People who keep jewellery, sewing things and trinkets on a dressing table want them sorted, out of the dust and within reach. They want a miniature chest of drawers in the English manner of about 1870, with a polished red-brown front, that looks like furniture and not like a box. It needs two small drawers for rings and thread, and two wide ones, one deeper than the other. The user draws a drawer with finger and thumb, and often takes it right out to carry to a chair. The chest stands loose on a flat table, in a heated bedroom, for decades.

It is a premium gift, so the fit and the visible surfaces come first. What nobody sees should cost no more than it must. A small cabinet shop will make 150 a year. It buys its timber in boards up to 200 mm wide, and can't pay for special cutters or moulds.

| Item | Target or limit |
|---|---|
| Space on the table, with everything that stands out | 300 high, 280 wide, 200 mm deep |
| Clear inside each small drawer | 75 wide, 110 deep, 30 mm high |
| Clear inside the wide drawers | 170 wide, 110 deep; 35 and 50 mm high |
| Contents | 0.25 kg in a small drawer, 0.5 kg in a wide one |
| Load on top | 5 kg |
| Pull on any one handle, drawer stuck | 50 N |
| Force to move an empty drawer | 5 N at most |
| All drawers full and 80 mm open | none falls, the chest stands |
| Closed fronts against the face of the case | within 1.5 mm, all year |
| Room air | 30 to 70 % humidity; drawers still run |
| Empty mass | 2.5 kg at most |

## Design

**What the room does to the wood**

The shop and the look both call for solid wood. Between 30 and 70 % humidity its moisture moves up to 4 points either way from the day of making. Across the grain, pine then moves about 1.1 % and mahogany about 0.7 %; along the grain, almost nothing. On a chest this small that matters more than the loads, so grain direction comes first.

**Sizes from the contents outward**

A drawer's bottom takes 7 mm of its height and the play above it 1 mm, so the openings must be at least 38, 43 and 58 mm high. I take 44, 52 and 68, growing downward as on a full-size chest, with the two small drawers side by side on top. The height adds up from the table: bottom rail 42, openings 164, three rails of 10, top 18, in all 254 mm.

The small pair sets the width: two spaces of 75, four walls of 6, a 9 mm divider and 2 mm of play need 185 mm. I make the case 205 inside and 223 outside. A depth of 150 lets each side and the top be one board.

**Choices weighed**

| Question | Chosen | Alternative, and why it loses |
|---|---|---|
| What drawers run on | Full-depth boards, grain side to side | Runners glued to the sides: their grain crosses the side's, which moves 127 × 0.7 % = 0.9 mm under the glue. They also let dust through |
| Board thickness | 10 mm | 20 mm: four boards add 4 × 127 × 211 × 10 mm³, about 0.5 kg, which reaches the mass limit, and cost 30 mm of drawer height |
| Back | Two upright boards and a muntin | One panel 211 wide: wider than the stock, and it would move 2.3 mm between the sides |
| Drawer corners | Rebated, glued and pinned | Dovetails: slow handwork in 6 mm sides, for strength that the pull doesn't need |
| Closing stop | Small blocks on the rails, behind the drawer fronts | Drawer sides that meet the case's back: no blocks to set by hand, but the case shrinks from front to back and the sides don't. When 4 points drier, the fronts would stand 2.0 to 2.5 mm proud |

**A case that moves together**

The sides have upright grain; the top and the four boards have theirs from side to side. All of them swell from front to back. The boards sit in housings 3 mm deep in the 9 mm sides. The housings stop 9.5 mm from the front, hidden behind the rails' shoulders.

The top is 18 mm thick and rebated 4 mm over the sides and back. A bullnose covers its joint with the sides, and the top stands 1 mm above it. The side mouldings cross the grain, so they are glued over the front 75 mm only and nailed behind. The front lengths run past them with shaped ends, which avoids mitres.

Each back board is fixed near its outer edge. The 70 mm beyond its nails moves 0.8 mm, into a 2 mm gap under the muntin's lip. The divider stops 3 mm short of the muntin, because the boards beside it can shrink 1.4 mm.

**Drawers that hang without dropping**

Each drawer has 0.5 mm of play on each hand and 1 mm above. At 80 mm out, 60 mm of each side is still inside. The tail rises 1 mm to the board above, so the drawer droops 1/60, or 1.0°. The top row needs a kicker board for this. With the 18 mm top rail alone the droop would be 1/18, or 3.2°.

There is no outward stop, so a drawer lifts away after its full travel. Chamfers on the tails lead it back in.

Each drawer closes against two pine blocks, 20 mm wide, 8 deep and 3 high, glued to the rail 9 mm behind its face. The sides end 3 mm short of the case's back, because in a dry room the back comes 127 × 1.1 % + 18 × 0.7 % = 1.5 mm nearer.

The 3 mm bottom has its grain from side to side. It is glued only in the front's groove and swells rearward under the drawer's back. With 5 N spread over a 192 mm span it sags 5 × 5 × 192³ / (384 × 9000 × 297) = 0.17 mm, with 1 mm free over the stop blocks and 4 mm elsewhere.

**The pull on one knob**

Long drawers have two knobs, 53.5 mm either side of the middle, in line with the knobs above. If a drawer sticks on one side only, the whole 50 N on one knob goes through that corner. If the glue has failed, two pins carry it. The wood in front of them sees 50 / (2 × 2 × 2.5 × 6) = 0.8 MPa in shear, which is low for pine. The knob's tenon, 5.9 mm across and 10 long with a 0.5 mm chamfer, has 176 mm² of glue: 0.28 MPa.

**Pieces and how they are made**

At 150 a year nothing pays for a mould, so every shape comes from a saw, a planer, stock cutters or a lathe.

| Pieces | Material | Process, and what it asks |
|---|---|---|
| Case sides | Mahogany | Planed, routed from the inner face; housing ends keep a 2.5 mm cutter radius |
| Top, rails, divider's edge | Mahogany | Sawn and routed; housings wider than the cutter |
| Mouldings | Mahogany | Routed from strip; radii of stock cutters, no undercut |
| Drawer fronts | Mahogany | Routed; 4 mm lips cover the ends of the sides |
| Knobs | Mahogany | Turned from dowel; waist open to a narrow tool |
| Shelves, kicker, divider, back | Pine | Planed and sawn, routed where housed or lapped |
| Drawer sides | Pine | Routed; grooves half the thickness deep |
| Drawer backs and bottoms, stop blocks | Pine | Thicknessed and sawn square |

Bought in: 48 wire nails 1.4 × 25, 20 panel pins 1 × 15, hide glue, stain, shellac varnish and wax. Nails near an edge or end get pilot holes, since thin wood splits there.

**Order of assembly**

1. Glue each rail to its board and plane the joint flush. Glue the stop blocks to the lower three rails, on a line gauged 9 mm behind the face.
2. Build the top row: upper shelf, divider's edge, divider, kicker.
3. Glue bottom, lower shelf and top row into one side, and close with the other. Cramp face down on a flat bench, then nail.
4. Check the diagonals. Fix the back boards, then the muntin over them.
5. Glue on the top, which covers the back's upper edge. Add the side mouldings, then the front ones across their ends.
6. For each drawer: bottom into front, one side, back, other side, pins, knobs.
7. Stain and varnish the outside, wax the bare running faces, and pare the stop blocks where a front stands more than 1 mm proud.

**Check against the brief**

| Target | Verdict |
|---|---|
| Space | Met: 254 × 241 × 167 mm over knobs and nail heads |
| Small drawers | Met: 85 × 123 × 36 mm |
| Wide drawers | Met: 192 × 123, 44 and 60 mm high |
| Contents | Met: 0.17 mm sag in the wide drawers; the small bottoms span less and carry half |
| 5 kg on top | Met: 50 × 205 / 4 / (145 × 18² / 6) = 0.3 MPa in the top, where mahogany takes over 60 |
| 50 N pull | Met by calculation: 0.8 MPa at the pins, 0.28 MPa at the knob, against about 6 or more for either wood in shear along the grain |
| 5 N to move | To be tested: about 2 N for the deep drawer, 80 mm out and pulled by one knob, at a friction of 0.3. Missed when one knob alone draws a wide drawer right out: with less than 2 × 0.3 × 53.5 = 32 mm inside, it jams |
| 80 mm open | Met: 60 mm still inside. Drawers and contents, 2 kg, act about 5 mm in front of the plinth's foot; the 1.5 kg case acts about 80 mm behind it |
| Fronts in line | Met: 1.0 mm proud when made; 4 points of moisture change the front's thickness by 10 × 0.7 % = 0.07 mm, and the 9 mm of rail before the blocks by nearly as much the same way |
| Drawers run at 70 % | To be tested: the deep drawer swells 0.7 mm and the boards 0.1, which leaves under 0.2 mm; if it binds, the drawer must be made lower |
| Mass | Met: 1.9 litres of mahogany at 0.55 and 2.1 of pine at 0.45 kg/l make 2.0 kg |
| Decades of use | Not shown: the wear of pine sides on pine boards has to be tested by repeated opening |
| Cost | Not costed |

Two weak spots remain. A full wide drawer pulled by one knob presses sideways and may take more than 5 N near 80 mm; farther out, even an empty one jams. Either the wide drawers get a single knob in the middle, or the buyer must agree to the use of both knobs, which is still to be asked. And only friction holds the drawers in: freshly waxed, at 0.2, they slide out if the chest is tipped forward by about 11°. No target asks for a catch, as the chest stands on a flat table; before it is carried, the drawers should be taken out.

design.py (build123d, millimetres) builds the pieces and their assembly, and ends with product, the parts list, where each made piece names the folder of its shop programs. Its other words: bodies: what moves as one, the first standing still; joins: how the copies of a body hold; joints: a tree, each at 0 in the pose drawn; stops: copies that meet at the end of a range; order: each copy with the way it comes from, and how far; show: about six seconds of the product at work; comes_out: pulls right out; carries: the load of its use; yearly: how many are made in a year; spec: the ratings, loads, sizes and flows of such a product.

FILE: design.py
"""Miniature mahogany chest of drawers: two short drawers over two long ones. The drawers face -x."""
from build123d import *


# Case
HEIGHT, WIDTH, DEPTH = 254, 223, 150  # without the mouldings
SIDE_T = 9
RAIL_T = 10  # the boards behind the rails are as thick
BOTTOM_RAIL_H = 42
OPENINGS = (68, 52, 44)  # heights, from the bottom up
DIVIDER_T = 9
EDGE_R = 1.5  # softened edges of case sides and drawer fronts
TOP_STEP = 1  # the top stands proud of its moulding, with an edge of this radius
RAIL_D = 18
TENON_T = 6  # stub tenons of the rails
EDGE_TENON = 10  # stub tenons of the divider's edge
TOP_REBATE = 4  # the sides and the back run up into the top
HOUSING = 3  # depth of housings and rebates
HOUSING_R = 2.5  # the cutter's corners
BACK_T, MUNTIN_W = 5, 24  # two boards, with a muntin between them
LAP, BACK_GAP = 6, 2  # the muntin's lips, and the room that each board has to swell under them
FIT = 0.2  # play in housings and grooves
SWELL = 3  # room for boards to move across their grain
DIVIDER_PLAY = 0.6  # over the divider, in its upper housing

INSIDE_W = WIDTH - 2 * SIDE_T
INSIDE_D = DEPTH - BACK_T
BOARD_L = INSIDE_W + 2 * HOUSING
BOARD_W = INSIDE_D - RAIL_D
HOUSING_X = RAIL_D - TENON_T - HOUSING_R  # housings stop here, behind the rails' shoulders
LEVELS = [BOTTOM_RAIL_H + sum(OPENINGS[:k]) + k * RAIL_T for k in range(4)]  # upper faces of the boards
CASE_H = LEVELS[-1]
SIDE_H = CASE_H + TOP_REBATE
TOP_T = HEIGHT - CASE_H
EDGE_HOUSING_X = RAIL_D - EDGE_TENON - HOUSING_R
BACK_Y = MUNTIN_W / 2 + BACK_GAP  # a back board's free edge
BACK_W = BOARD_L / 2 - FIT - BACK_Y

# Mouldings
NOSE_H, NOSE_R = 17, 8  # bullnose round the top
NOSE_Z = HEIGHT - TOP_STEP - NOSE_H / 2
PLINTH_H, PLINTH_T, PLINTH_R = 19, 9, 8
BEAD_H, BEAD_R, QUIRK = 3.5, 1.5, 1  # the plinth's bead, and the groove over it
VEE = 1.6  # on the front plinth's ends the quirk is a vee of this depth and root radius

# Drawers
SIDE_PLAY, TOP_PLAY = 0.5, 1
PROUD = 1  # the softened edges stand before the case
FRONT_T, LIP = 10, 4  # the lip covers the ends of the sides
WALL_T, FLOOR_T = 6, 3
GROOVE_Z, GROOVE = 4, 3  # height and depth of the bottom's groove
TAIL = 4  # the sides run past the back, and the bottom swells between them
LEAD_FACE, LEAD_EDGE = 1.5, 2  # chamfers that lead the tails into the opening
STOP_D, STOP_W, STOP_H = 8, 20, 3  # blocks on the rails, low enough for the bottoms to pass over
STOP_Y = 14  # from the inner face of a drawer's side to the middle of a block

DRAWER_L = INSIDE_D + PROUD - SWELL  # clear of the back when the case shrinks
WALL_L = DRAWER_L - LIP
REAR_X = DRAWER_L - TAIL - WALL_T  # inner face of a drawer's back
FLOOR_D = REAR_X + WALL_T - FRONT_T + GROOVE
SHORT_Y = (INSIDE_W + DIVIDER_T) / 4  # middle of a short drawer; all knobs stand in these two lines
LONG_W = INSIDE_W - 2 * SIDE_PLAY
SHORT_W = (INSIDE_W - DIVIDER_T) / 2 - 2 * SIDE_PLAY
DEEP_H, MIDDLE_H, SHORT_H = (h - TOP_PLAY for h in OPENINGS)
DEEP = (LONG_W, DEEP_H, (-SHORT_Y, SHORT_Y))  # width, height, knobs
MIDDLE = (LONG_W, MIDDLE_H, (-SHORT_Y, SHORT_Y))
SHORT = (SHORT_W, SHORT_H, (0,))

# Knob
KNOB_L, HEAD_D, HEAD_R = 15, 11.5, 4.8
WAIST_D, WAIST_R = 7.5, 0.8
FOOT_D, FOOT_H, FOOT_EASE = 13.5, 1.2, 0.6
KNOB_HOLE, KNOB_TENON, KNOB_LEAD = 6, 5.9, 0.5

# Nails
NAIL_D, NAIL_PILOT = 1.4, 1.1
PIN_D, PIN_PILOT = 1, 0.8
PILOT_L = 7  # depth of the blind pilots
END_PILOT_L = 10  # in the ends of the rails and the top
SIDE_PILOT_L = 4  # in the sides, for the plinth's pins
RAIL_NAIL = 6.5
SHELF_NAILS = (RAIL_NAIL, 99, 116, 133)
NAIL_ROWS = ((RAIL_NAIL, 22, 127), SHELF_NAILS, SHELF_NAILS, (RAIL_NAIL, 78, 135))  # from the front, at each level
SIDE_NAILS = [(x, z - RAIL_T / 2) for z, row in zip(LEVELS, NAIL_ROWS) for x in row]
NOSE_NAILS = (15, 140)
PLINTH_PINS, PLINTH_PIN_Z = (30, DEPTH - 30), 9
MUNTIN_NAIL, BOARD_NAIL = 7, 84  # from the middle of the back
BACK_ROW = (-BOARD_NAIL, -MUNTIN_NAIL, MUNTIN_NAIL, BOARD_NAIL)
BACK_NAILS = [(y, z - RAIL_T / 2) for z in LEVELS for y in BACK_ROW]
MUNTIN_HOLES = [(y, z) for y, z in BACK_NAILS if abs(y) == MUNTIN_NAIL]
BOARD_HOLES = [(BOARD_NAIL, end * (CASE_H - RAIL_T / 2 - SIDE_H / 2)) for end in (-1, 1)]  # for the top nail, either way up
CORNER_PIN_X, CORNER_PIN_Z = (FRONT_T - LIP) / 2, 12  # from a drawer side's end and edges

RIGHT, LEFT = -1, 1  # along y, seen from the front
CORNER = (Align.MIN, Align.MIN)
ACROSS = (Align.MIN, Align.CENTER, Align.MIN)
CENTRED = (Align.MIN, Align.CENTER, Align.CENTER)


def board(depth, width, height):
    """A square-edged board from x = 0 and z = 0, centred on y."""
    with BuildPart() as part:
        Box(depth, width, height, align=ACROSS)
    return part.part


def ends(length):
    """Both end faces of a piece that is centred on y."""
    return [Plane.XZ.offset(hand * length / 2) for hand in (RIGHT, LEFT)]


def make_right_side():
    """The inner face lies on y = 0."""
    with BuildPart() as side:
        with BuildSketch(Plane.XZ):
            Rectangle(DEPTH, SIDE_H, align=CORNER)
        extrude(amount=SIDE_T)
        fillet(side.edges().filter_by(Axis.Z).group_by(Axis.X)[0].sort_by(Axis.Y)[0], EDGE_R)
        with BuildSketch(Plane.XZ):
            with Locations(*[(HOUSING_X, z - RAIL_T) for z in LEVELS]):
                RectangleRounded(DEPTH, RAIL_T + FIT, HOUSING_R, align=CORNER)
            with Locations((RAIL_D - TENON_T - FIT, 0)):  # groove for the bottom rail
                Rectangle(TENON_T + FIT, BOTTOM_RAIL_H - RAIL_T / 2, align=CORNER)
            with Locations((INSIDE_D, 0)):  # rebate for the back
                Rectangle(BACK_T, SIDE_H, align=CORNER)
        extrude(amount=HOUSING, mode=Mode.SUBTRACT)
        with Locations(Plane.XZ), Locations(*SIDE_NAILS):
            Hole(NAIL_PILOT / 2)
        with Locations(Plane.XZ.offset(SIDE_T)), Locations(*[(x, PLINTH_PIN_Z) for x in PLINTH_PINS]):
            Hole(PIN_PILOT / 2, SIDE_PILOT_L)
    return side.part


def make_left_side():
    return mirror(make_right_side(), Plane.XZ)


def rail(height):
    with BuildPart() as part:
        Box(RAIL_D, INSIDE_W, height, align=ACROSS)
        with Locations((RAIL_D - TENON_T, 0, 0)):
            Box(TENON_T, BOARD_L, height, align=ACROSS)
        with Locations(*ends(INSIDE_W)), Locations((RAIL_NAIL, height - RAIL_T / 2)):
            Hole(NAIL_PILOT / 2, END_PILOT_L)
    return part.part


def make_rail():
    return rail(RAIL_T)


def make_housed_rail():
    """Takes a tenon of the divider's edge: one under the short drawers, and one turned over above them."""
    plain = make_rail()
    with BuildPart() as part:
        add(plain)
        with BuildSketch(Plane.XY.offset(RAIL_T)):  # stopped housing
            with Locations((EDGE_HOUSING_X, 0)):
                RectangleRounded(RAIL_D, DIVIDER_T + FIT, HOUSING_R, align=(Align.MIN, Align.CENTER))
        extrude(amount=-HOUSING, mode=Mode.SUBTRACT)
    return part.part


def make_bottom_rail():
    return rail(BOTTOM_RAIL_H)


def make_dustboard():
    """Carries a long drawer"""
    with BuildPart() as part:
        Box(BOARD_W, BOARD_L, RAIL_T, align=ACROSS)
        with Locations(Plane.YZ.offset(BOARD_W)), Locations(*[(y, RAIL_T / 2) for y in BACK_ROW]):
            Hole(NAIL_PILOT / 2, PILOT_L)
    return part.part


def make_housed_board():
    """Holds the divider: one under the short drawers, and one turned over as their kicker"""
    plain = make_dustboard()
    with BuildPart() as part:
        add(plain)
        with Locations((0, 0, RAIL_T - HOUSING)):
            Box(BOARD_W, DIVIDER_T + FIT, HOUSING, align=ACROSS, mode=Mode.SUBTRACT)
    return part.part


def make_divider():
    """Glued at its front end only, and short of the back, so that the boards can shrink"""
    return board(BOARD_W - SWELL, DIVIDER_T, OPENINGS[2] + 2 * HOUSING - DIVIDER_PLAY)


def make_divider_edge():
    """Tenoned into both rails, in line with the divider's housings; its shoulders set the rails apart."""
    with BuildPart() as edge:
        Box(RAIL_D, DIVIDER_T, OPENINGS[2], align=CENTRED)
        with Locations((RAIL_D - EDGE_TENON, 0, 0)):
            Box(EDGE_TENON, DIVIDER_T, OPENINGS[2] + 2 * (HOUSING - FIT), align=CENTRED)
    return edge.part


def make_top():
    with BuildPart() as top:
        with Locations((0, 0, TOP_REBATE)):
            Box(DEPTH, WIDTH, TOP_T - TOP_REBATE, align=ACROSS)
        fillet(top.edges().group_by(Axis.Z)[-1], TOP_STEP)
        Box(INSIDE_D - FIT, INSIDE_W - FIT, TOP_REBATE, align=ACROSS)  # between the rebates
        with Locations(*ends(WIDTH)), Locations(*[(x, NOSE_Z - CASE_H) for x in NOSE_NAILS]):
            Hole(NAIL_PILOT / 2, END_PILOT_L)
    return top.part


def make_back_board():
    """Glued and nailed at its outer edge only; the other edge slides under the muntin's lip"""
    with BuildPart() as back:
        with BuildSketch():
            with Locations((0, BACK_Y)):
                Rectangle(BACK_T, BACK_W, align=CORNER)
            with Locations((BACK_T / 2, BACK_Y)):
                Rectangle(BACK_T / 2, LAP, align=CORNER, mode=Mode.SUBTRACT)
        extrude(amount=SIDE_H / 2, both=True)
        with Locations(Plane.YZ), Locations(*BOARD_HOLES):
            Hole(NAIL_D / 2)
    return back.part


def make_back_muntin():
    """Glued and nailed to the rear edges of all four boards"""
    with BuildPart() as muntin:
        Box(BACK_T, MUNTIN_W, SIDE_H, align=ACROSS)
        with Locations((BACK_T / 2 + FIT, 0, 0)):  # lips
            Box(BACK_T / 2 - FIT, MUNTIN_W + 2 * LAP, SIDE_H, align=ACROSS)
        with Locations(Plane.YZ), Locations(*MUNTIN_HOLES):
            Hole(NAIL_D / 2)
    return muntin.part


def make_side_bullnose():
    """Its back lies on y = 0."""
    with BuildPart() as nose:
        with BuildSketch(Plane.YZ):
            with Locations((NOSE_R, 0)):
                RectangleRounded(4 * NOSE_R, NOSE_H, NOSE_R)
        extrude(amount=DEPTH)
        split(bisect_by=Plane.XZ)
        with Locations(Plane.XZ), Locations(*[(x, 0) for x in NOSE_NAILS]):
            Hole(NAIL_PILOT / 2)
    return nose.part


def make_front_bullnose():
    """Runs past the side lengths, and is rounded at its ends to meet them."""
    with BuildPart() as nose:
        Box(4 * NOSE_R, WIDTH + 2 * NOSE_R, NOSE_H, align=CENTRED)
        fillet(nose.edges(), NOSE_R)
        split(bisect_by=Plane.YZ.offset(NOSE_R), keep=Keep.BOTTOM)
    return nose.part


def plinth_section():
    """A round over a quirk and a bead, with its back on x = 0."""
    out, root, over = PLINTH_T, PLINTH_T - BEAD_R, BEAD_H + QUIRK
    with BuildSketch() as section:
        with BuildLine():
            Polyline((out - PLINTH_R, PLINTH_H), (0, PLINTH_H), (0, 0), (root, 0))
            RadiusArc((root, 0), (out, BEAD_R), -BEAD_R)
            Line((out, BEAD_R), (out, BEAD_H - BEAD_R))
            RadiusArc((out, BEAD_H - BEAD_R), (root, BEAD_H), -BEAD_R)
            Line((root, BEAD_H), (root, over))
            RadiusArc((root, over), (out, over + BEAD_R), -BEAD_R)
            Line((out, over + BEAD_R), (out, PLINTH_H - PLINTH_R))
            RadiusArc((out, PLINTH_H - PLINTH_R), (out - PLINTH_R, PLINTH_H), -PLINTH_R)
        make_face()
    return section.sketch


def make_side_plinth():
    """Its back lies on y = 0."""
    section = plinth_section()
    with BuildPart() as plinth:
        with BuildSketch(Plane.YZ):
            add(section)
        extrude(amount=DEPTH / 2, both=True)
        with Locations(Plane.XZ.offset(-PLINTH_T)), Locations(*[(x - DEPTH / 2, PLINTH_PIN_Z) for x in PLINTH_PINS]):
            Hole(PIN_PILOT / 2, PILOT_L)
    return plinth.part


def plinth_outline():
    """The front plinth's corners (y, z, radius), clockwise: both ends repeat the round, the quirk and the bead."""
    out, quirk = WIDTH / 2 + PLINTH_T, BEAD_H + QUIRK / 2
    end = [(out, PLINTH_H, PLINTH_R), (out, quirk + VEE, BEAD_R), (out - VEE, quirk, VEE), (out, quirk - VEE, BEAD_R), (out, 0, BEAD_R)]
    return end + [(-y, z, r) for y, z, r in reversed(end)]


def make_front_plinth():
    """Runs past the side lengths, and is shaped at its ends to meet them. Its back lies on x = 0."""
    section, corners = plinth_section(), plinth_outline()
    with BuildPart() as plinth:
        with BuildSketch(Plane.YZ) as outline:
            Polygon(*[(y, z) for y, z, _ in reversed(corners)], align=None)
            for y, z, r in corners:
                fillet(outline.vertices().sort_by_distance((y, z))[0], r)
        extrude(amount=-PLINTH_T)
        fillet(plinth.edges().group_by(Axis.X)[0], BEAD_R)
        with BuildSketch(Plane((0, 0, 0), (-1, 0, 0), (0, 1, 0))):
            add(section)
        extrude(amount=WIDTH, both=True, mode=Mode.INTERSECT)
    return plinth.part


def drawer_front(width, height, knobs):
    with BuildPart() as front:
        Box(LIP, width, height, align=ACROSS)
        fillet(front.edges().group_by(Axis.X)[0], EDGE_R)
        with Locations((LIP, 0, 0)):  # between the rebates
            Box(FRONT_T - LIP, width - 2 * WALL_T, height, align=ACROSS)
        with Locations((FRONT_T - GROOVE, 0, GROOVE_Z)):
            Box(GROOVE, width, FLOOR_T + FIT, align=ACROSS, mode=Mode.SUBTRACT)
        with Locations(Plane.YZ), Locations(*[(y, height / 2) for y in knobs]):
            Hole(KNOB_HOLE / 2)
        with Locations(*ends(width - 2 * WALL_T)), Locations(*[(LIP + x, z) for x, z in corner_pins(height)]):
            Hole(PIN_PILOT / 2, PILOT_L)
    return front.part


def corner_pins(height):
    return [(CORNER_PIN_X, z) for z in (CORNER_PIN_Z, height - CORNER_PIN_Z)]


def drawer_side(height):
    """A right side, with its inner face on y = 0"""
    with BuildPart() as side:
        with BuildSketch(Plane.XZ) as outline:
            Rectangle(WALL_L, height, align=CORNER)
            chamfer(outline.vertices().group_by(Axis.X)[-1], LEAD_EDGE)
        extrude(amount=WALL_T)
        chamfer(side.edges().filter_by(Axis.Z).group_by(Axis.X)[-1].sort_by(Axis.Y)[0], LEAD_FACE)
        with BuildSketch(Plane.XZ):
            with Locations((0, GROOVE_Z)):  # groove for the bottom
                Rectangle(WALL_L, FLOOR_T + FIT, align=CORNER)
            with Locations((REAR_X - LIP - FIT, 0)):  # housing for the back
                Rectangle(WALL_T + FIT, height, align=CORNER)
        extrude(amount=GROOVE, mode=Mode.SUBTRACT)
        with Locations(Plane.XZ), Locations(*corner_pins(height)):
            Hole(PIN_PILOT / 2)
    return side.part


def drawer_back(width, height):
    """Stands dry on the bottom, which sets its height"""
    return board(WALL_T, width - 2 * (WALL_T - GROOVE), height - GROOVE_Z - FLOOR_T)


def drawer_bottom(width):
    """Glued in the front's groove only: it swells out under the back, between the tails"""
    return board(FLOOR_D, width - 2 * (WALL_T - GROOVE + FIT), FLOOR_T)


def make_stop_block():
    """Glued on a rail, where the foot of a drawer's front meets it"""
    return board(STOP_D, STOP_W, STOP_H)


def make_deep_front(): return drawer_front(*DEEP)
def make_middle_front(): return drawer_front(*MIDDLE)
def make_short_front(): return drawer_front(*SHORT)
def make_deep_right_side(): return drawer_side(DEEP_H)
def make_middle_right_side(): return drawer_side(MIDDLE_H)
def make_short_right_side(): return drawer_side(SHORT_H)
def make_deep_left_side(): return mirror(drawer_side(DEEP_H), Plane.XZ)
def make_middle_left_side(): return mirror(drawer_side(MIDDLE_H), Plane.XZ)
def make_short_left_side(): return mirror(drawer_side(SHORT_H), Plane.XZ)
def make_deep_back(): return drawer_back(LONG_W, DEEP_H)
def make_middle_back(): return drawer_back(LONG_W, MIDDLE_H)
def make_short_back(): return drawer_back(SHORT_W, SHORT_H)
def make_long_bottom(): return drawer_bottom(LONG_W)
def make_short_bottom(): return drawer_bottom(SHORT_W)


def knob_section():
    """Half the knob: x is the radius, and the foot bears on y = 0."""
    crown, waist = HEAD_D / 2 - HEAD_R, WAIST_D / 2
    neck = KNOB_L - HEAD_R - (HEAD_R**2 - (waist - crown) ** 2) ** 0.5
    with BuildSketch() as section:
        with BuildLine():
            Polyline((crown, KNOB_L), (0, KNOB_L), (0, -FRONT_T), (KNOB_TENON / 2, -FRONT_T), (KNOB_TENON / 2, 0),
                     (FOOT_D / 2 - FOOT_EASE, 0), (FOOT_D / 2, FOOT_H), (waist, neck))
            RadiusArc((waist, neck), (crown, KNOB_L), -HEAD_R)
        make_face()
        fillet(section.vertices().sort_by_distance((waist, neck))[0], WAIST_R)
        fillet(section.vertices().sort_by(Axis.X)[-1], WAIST_R)
        chamfer(section.vertices().sort_by_distance((KNOB_TENON / 2, -FRONT_T))[0], KNOB_LEAD)
    return section.sketch


def make_knob():
    section = knob_section()
    with BuildPart() as knob:
        with BuildSketch(Plane.XZ):
            add(section)
        revolve(axis=Axis.Z)
    return knob.part


def wire_nail(d, length, head, rim, neck, top):
    """The wood's face lies on z = 0. The four-sided point is drawn round, and the head plain"""
    with BuildPart() as nail:
        with BuildSketch(Plane.XZ.shift_origin((0, 0, top))):
            Polygon((0, 0), (0, -length), (d / 2, 1.6 * d - length), (d / 2, -rim - neck), (head / 2, -rim), (head / 2, 0), align=None)
        revolve(axis=Axis.Z)
    return nail.part


def make_nail():
    return wire_nail(NAIL_D, length=25, head=3.2, rim=0.42, neck=0.21, top=0.63)


def make_pin():
    return wire_nail(PIN_D, length=15, head=1.5, rim=0.5, neck=0.6, top=0)


DRAWERS = {  # name: size, y, z
    "deep": (DEEP, 0, LEVELS[0]),
    "middle": (MIDDLE, 0, LEVELS[1]),
    "right": (SHORT, RIGHT * SHORT_Y, LEVELS[2]),
    "left": (SHORT, LEFT * SHORT_Y, LEVELS[2]),
}


def in_drawer(name, x=0, z=0, hand=0):
    """A place in a drawer, from the foot of its face; with a hand, on the inner face of that side."""
    (width, _, _), y, level = DRAWERS[name]
    return Pos(x - PROUD, y + hand * (width / 2 - WALL_T), level + z)


def driven(x, y, z, hand):
    """A nail that is driven from the left or right at this point."""
    return Location((x, hand * y, z), (-90 * hand, 0, 0))


def knob_places(name):
    _, height, knobs = DRAWERS[name][0]
    return [in_drawer(name) * Location((0, y, height / 2), (0, -90, 0)) for y in knobs]


def pin_places(name):
    """Two at each front corner."""
    width, height, _ = DRAWERS[name][0]
    return [in_drawer(name) * driven(LIP + x, width / 2, z, hand) for hand in (RIGHT, LEFT) for x, z in corner_pins(height)]


def stop_places(name):
    """Two behind each front."""
    return [in_drawer(name, FRONT_T, hand=hand) * Pos(0, -hand * STOP_Y, 0) for hand in (RIGHT, LEFT)]


if __name__ == "__main__":
    nail, pin, knob = make_nail(), make_pin(), make_knob()
    hands, shorts, longs = (RIGHT, LEFT), ("right", "left"), ("deep", "middle")
    back_z = GROOVE_Z + FLOOR_T
    assembly = Compound(children=[
        Pos(0, RIGHT * INSIDE_W / 2, 0) * make_right_side(),  # Right side-1
        Pos(0, LEFT * INSIDE_W / 2, 0) * make_left_side(),  # Left side-1
        Pos(0, 0, 0) * make_bottom_rail(),  # Bottom rail-1
        Pos(0, 0, LEVELS[1] - RAIL_T) * make_rail(),  # Rail-1
        Pos(0, 0, LEVELS[2] - RAIL_T) * make_housed_rail(),  # Housed rail-1
        Location((0, 0, CASE_H), (180, 0, 0)) * make_housed_rail(),  # Housed rail-2
        *[Pos(RAIL_D, 0, z - RAIL_T) * make_dustboard() for z in LEVELS[:2]],  # Dustboard
        Pos(RAIL_D, 0, LEVELS[2] - RAIL_T) * make_housed_board(),  # Housed board-1
        Location((RAIL_D, 0, CASE_H), (180, 0, 0)) * make_housed_board(),  # Housed board-2
        Pos(RAIL_D, 0, LEVELS[2] - HOUSING) * make_divider(),  # Divider-1
        Pos(0, 0, LEVELS[2] + OPENINGS[2] / 2) * make_divider_edge(),  # Divider edge-1
        *[place * make_stop_block() for d in DRAWERS for place in stop_places(d)],  # Stop block
        Pos(0, 0, CASE_H) * make_top(),  # Top-1
        *[Location((INSIDE_D, 0, SIDE_H / 2), (a, 0, 0)) * make_back_board() for a in (180, 0)],  # Back board
        Pos(INSIDE_D, 0, 0) * make_back_muntin(),  # Back muntin-1
        Pos(0, RIGHT * WIDTH / 2, NOSE_Z) * make_side_bullnose(),  # Side bullnose-1
        Location((0, LEFT * WIDTH / 2, NOSE_Z), (180, 0, 0)) * make_side_bullnose(),  # Side bullnose-2
        Pos(-NOSE_R, 0, NOSE_Z) * make_front_bullnose(),  # Front bullnose-1
        Location((DEPTH / 2, RIGHT * WIDTH / 2, 0), (0, 0, 180)) * make_side_plinth(),  # Side plinth-1

        Pos(DEPTH / 2, LEFT * WIDTH / 2, 0) * make_side_plinth(),  # Side plinth-2
        Pos(0, 0, 0) * make_front_plinth(),  # Front plinth-1
        in_drawer("deep") * make_deep_front(),  # Deep drawer front-1
        in_drawer("deep", LIP, hand=RIGHT) * make_deep_right_side(),  # Deep drawer right side-1
        in_drawer("deep", LIP, hand=LEFT) * make_deep_left_side(),  # Deep drawer left side-1
        in_drawer("deep", REAR_X, back_z) * make_deep_back(),  # Deep drawer back-1
        in_drawer("middle") * make_middle_front(),  # Middle drawer front-1
        in_drawer("middle", LIP, hand=RIGHT) * make_middle_right_side(),  # Middle drawer right side-1
        in_drawer("middle", LIP, hand=LEFT) * make_middle_left_side(),  # Middle drawer left side-1
        in_drawer("middle", REAR_X, back_z) * make_middle_back(),  # Middle drawer back-1
        *[in_drawer(d, FRONT_T - GROOVE, GROOVE_Z) * make_long_bottom() for d in longs],  # Long drawer bottom

        *[in_drawer(d) * make_short_front() for d in shorts],  # Short drawer front
        *[in_drawer(d, LIP, hand=RIGHT) * make_short_right_side() for d in shorts],  # Short drawer right side
        *[in_drawer(d, LIP, hand=LEFT) * make_short_left_side() for d in shorts],  # Short drawer left side
        *[in_drawer(d, REAR_X, back_z) * make_short_back() for d in shorts],  # Short drawer back
        *[in_drawer(d, FRONT_T - GROOVE, GROOVE_Z) * make_short_bottom() for d in shorts],  # Short drawer bottom
        *[place * knob for d in DRAWERS for place in knob_places(d)],  # Knob
        *[place * pin for d in DRAWERS for place in pin_places(d)],  # Pin
        *[driven(x, WIDTH / 2 + PLINTH_T, PLINTH_PIN_Z, h) * pin for h in hands for x in PLINTH_PINS],  # Pin
        *[driven(x, WIDTH / 2, z, h) * nail for h in hands for x, z in SIDE_NAILS],  # Nail
        *[Location((DEPTH, y, z), (0, 90, 0)) * nail for y, z in BACK_NAILS],  # Nail
        *[driven(x, WIDTH / 2 + NOSE_R, NOSE_Z, h) * nail for h in hands for x in NOSE_NAILS],  # Nail
    ])


def copies(piece, count):
    return [f"{piece}-{k + 1}" for k in range(count)]


def take(stock, count):
    return [stock.pop(0) for _ in range(count)]


def put(names, way, travel):
    return {"put": names, "from": way, "travel": travel}


def shelf(name, board, rail, blocks):
    """A board with its rail glued on and planed flush, and then any stop blocks, before it goes into the case."""
    steps = [{"put": [board]}, put([rail], FRONT, 20)]
    if blocks:
        steps.append(put(blocks, ABOVE, 20))
    return {"group": name, "steps": steps}


FRONT, REAR, ABOVE = [-1, 0, 0], [1, 0, 0], [0, 0, 1]
FROM_RIGHT, FROM_LEFT = [0, RIGHT, 0], [0, LEFT, 0]
MAHOGANY = ["Right side", "Left side", "Bottom rail", "Rail", "Housed rail", "Divider edge", "Top", "Side bullnose",
            "Front bullnose", "Side plinth", "Front plinth", "Deep drawer front", "Middle drawer front", "Short drawer front", "Knob"]
PINE = ["Dustboard", "Housed board", "Divider", "Back board", "Back muntin", "Stop block", "Long drawer bottom", "Short drawer bottom",
        *[f"{size} drawer {part}" for size in ("Deep", "Middle", "Short") for part in ("right side", "left side", "back")]]
KNOBS, PINS = copies("Knob", 6), copies("Pin", 20)
NAILS = copies("Nail", 2 * len(SIDE_NAILS) + len(BACK_NAILS) + 2 * len(NOSE_NAILS))
SIDES = ["Right side-1", "Left side-1"]
RAILS = ["Bottom rail-1", "Rail-1", *copies("Housed rail", 2)]
BOARDS = copies("Dustboard", 2) + copies("Housed board", 2)
BLOCKS = copies("Stop block", 8)  # two for each drawer
RAIL_BLOCKS = (BLOCKS[:2], BLOCKS[2:4], BLOCKS[4:], [])  # on each rail; none over the short drawers

bodies, stops, drawer_steps = {"case": []}, [], []
glued = [*zip(RAILS, BOARDS), *[(piece, side) for piece in RAILS + BOARDS for side in SIDES],
         *[("Divider-1", piece) for piece in BOARDS[2:]],  # glued at the front only, dry behind
         *[("Divider edge-1", piece) for piece in ("Divider-1", *RAILS[2:])],
         *zip(copies("Side bullnose", 2) + copies("Side plinth", 2),
              ("Top-1", "Top-1", *SIDES)),  # glued over the front 75 only, nailed behind
         *[("Top-1", piece) for piece in (*SIDES, RAILS[3], BOARDS[3], "Front bullnose-1")], ("Front plinth-1", RAILS[0]),
         *zip(copies("Back board", 2), SIDES),
         *[(block, rail) for rail, blocks in zip(RAILS, RAIL_BLOCKS) for block in blocks],  # the drawers stop against these
         *[("Back muntin-1", piece) for piece in BOARDS],
         *[(f"Front {strip}-1", side) for strip in ("bullnose", "plinth") for side in copies(f"Side {strip}", 2)]]
for name, size, n, bottom in (("deep", "Deep", 1, "Long drawer bottom-1"), ("middle", "Middle", 1, "Long drawer bottom-2"),
                              ("right", "Short", 1, "Short drawer bottom-1"), ("left", "Short", 2, "Short drawer bottom-2")):
    front, right, left, back = (f"{size} drawer {part}-{n}" for part in ("front", "right side", "left side", "back"))
    knobs, pins = take(KNOBS, len(knob_places(name))), take(PINS, len(pin_places(name)))
    bodies[name] = [front, right, left, back, bottom, *knobs, *pins]
    glued += [(end, side) for end in (front, back) for side in (right, left)] + [(bottom, front)] + [(k, front) for k in knobs]
    stops.append({"joint": name, "at": 0, "between": [front, BLOCKS[2 * len(stops)]]})
    drawer_steps += [
        {"group": name, "steps": [
            {"put": [front]}, put([bottom], REAR, 20), put([left], FROM_LEFT, 20), put([back], FROM_RIGHT, LONG_W),
            put([right], FROM_RIGHT, 20), put(pins[:2], FROM_RIGHT, 20), put(pins[2:], FROM_LEFT, 20), put(knobs, FRONT, 20)]},
        put(["@" + name], FRONT, DRAWER_L + 10)]

product = {
    "name": "Miniature mahogany chest of drawers",
    "yearly": 150,
    "pieces": {
        # case and drawers are stained and varnished once assembled, and running faces waxed; each piece lists its share
        **{piece: {"folder": piece.lower().replace(" drawer", "").replace(" ", "_"), "material": wood, "finish": wood}
           for wood, pieces in (("mahogany", MAHOGANY), ("pine", PINE)) for piece in pieces},
        # nails and pins are bought bright; their heads lie dark under the stain and varnish
        "Nail": {"bought": "nail 1.4 x 25, flat head 3.2, steel", "material": "mild steel wire", "finish": "blackened steel", "grams": 0.309},
        "Pin": {"bought": "nail 1 x 15, lost head 1.5, steel", "material": "mild steel wire", "finish": "blackened steel", "grams": 0.092},
    },
    "bodies": bodies,
    "joins": [[a, b, "glue"] for a, b in glued],
    "joints": [{"name": name, "type": "slide", "on": "case", "moves": name, "at": [0, y, z + size[1] / 2], "axis": FRONT,
                "range": [0, DRAWER_L - PROUD], "comes_out": True} for name, (size, y, z) in DRAWERS.items()],
    "stops": stops,
    "order": [
        *map(shelf, ("bottom", "lower shelf", "upper shelf", "kicker"), BOARDS, RAILS, RAIL_BLOCKS),
        {"group": "top row", "steps": [{"put": ["@upper shelf"]},
                                       *[put([part], ABOVE, 20) for part in ("Divider edge-1", "Divider-1", "@kicker")]]},
        {"put": ["Left side-1"]}, *[put([part], FROM_RIGHT, 20) for part in ("@bottom", "@lower shelf", "@top row", "Right side-1")],
        put(take(NAILS, len(SIDE_NAILS)), FROM_RIGHT, 30), put(take(NAILS, len(SIDE_NAILS)), FROM_LEFT, 30),
        put(copies("Back board", 2), REAR, 20), put(["Back muntin-1"], REAR, 20), put(take(NAILS, len(BACK_NAILS)), REAR, 30),
        put(["Top-1"], ABOVE, 20),
        put(["Side bullnose-1", "Side plinth-1"], FROM_RIGHT, 20), put(take(NAILS, 2) + take(PINS, 2), FROM_RIGHT, 30),
        put(["Side bullnose-2", "Side plinth-2"], FROM_LEFT, 20), put(take(NAILS, 2) + take(PINS, 2), FROM_LEFT, 30),
        put(["Front bullnose-1", "Front plinth-1"], FRONT, 20),
        *drawer_steps,
    ],
    "show": [
        {"move": {"deep": 95}, "seconds": 1.1},
        {"move": {"middle": 60}, "seconds": 0.9},
        {"move": {"right": 35, "left": 35}, "seconds": 0.8},
        {"move": {"deep": 0, "middle": 0, "left": 0}, "seconds": 1.2},
        {"move": {"right": 95}, "seconds": 0.9},
        {"move": {"right": 0}, "seconds": 1.1},
    ],
    "carries": [{"on": ["Top-1"], "newtons": 50},
                *[{"on": [floor], "newtons": 5} for floor in copies("Long drawer bottom", 2)],
                *[{"on": [floor], "newtons": 2.5} for floor in copies("Short drawer bottom", 2)]],
    "spec": {"size": [DEPTH + PROUD + KNOB_L, WIDTH + 2 * PLINTH_T, HEIGHT], "grams": 2000,
             "loads": [{"on": "Knob-1", "newtons": 50, "way": FRONT}]},
}
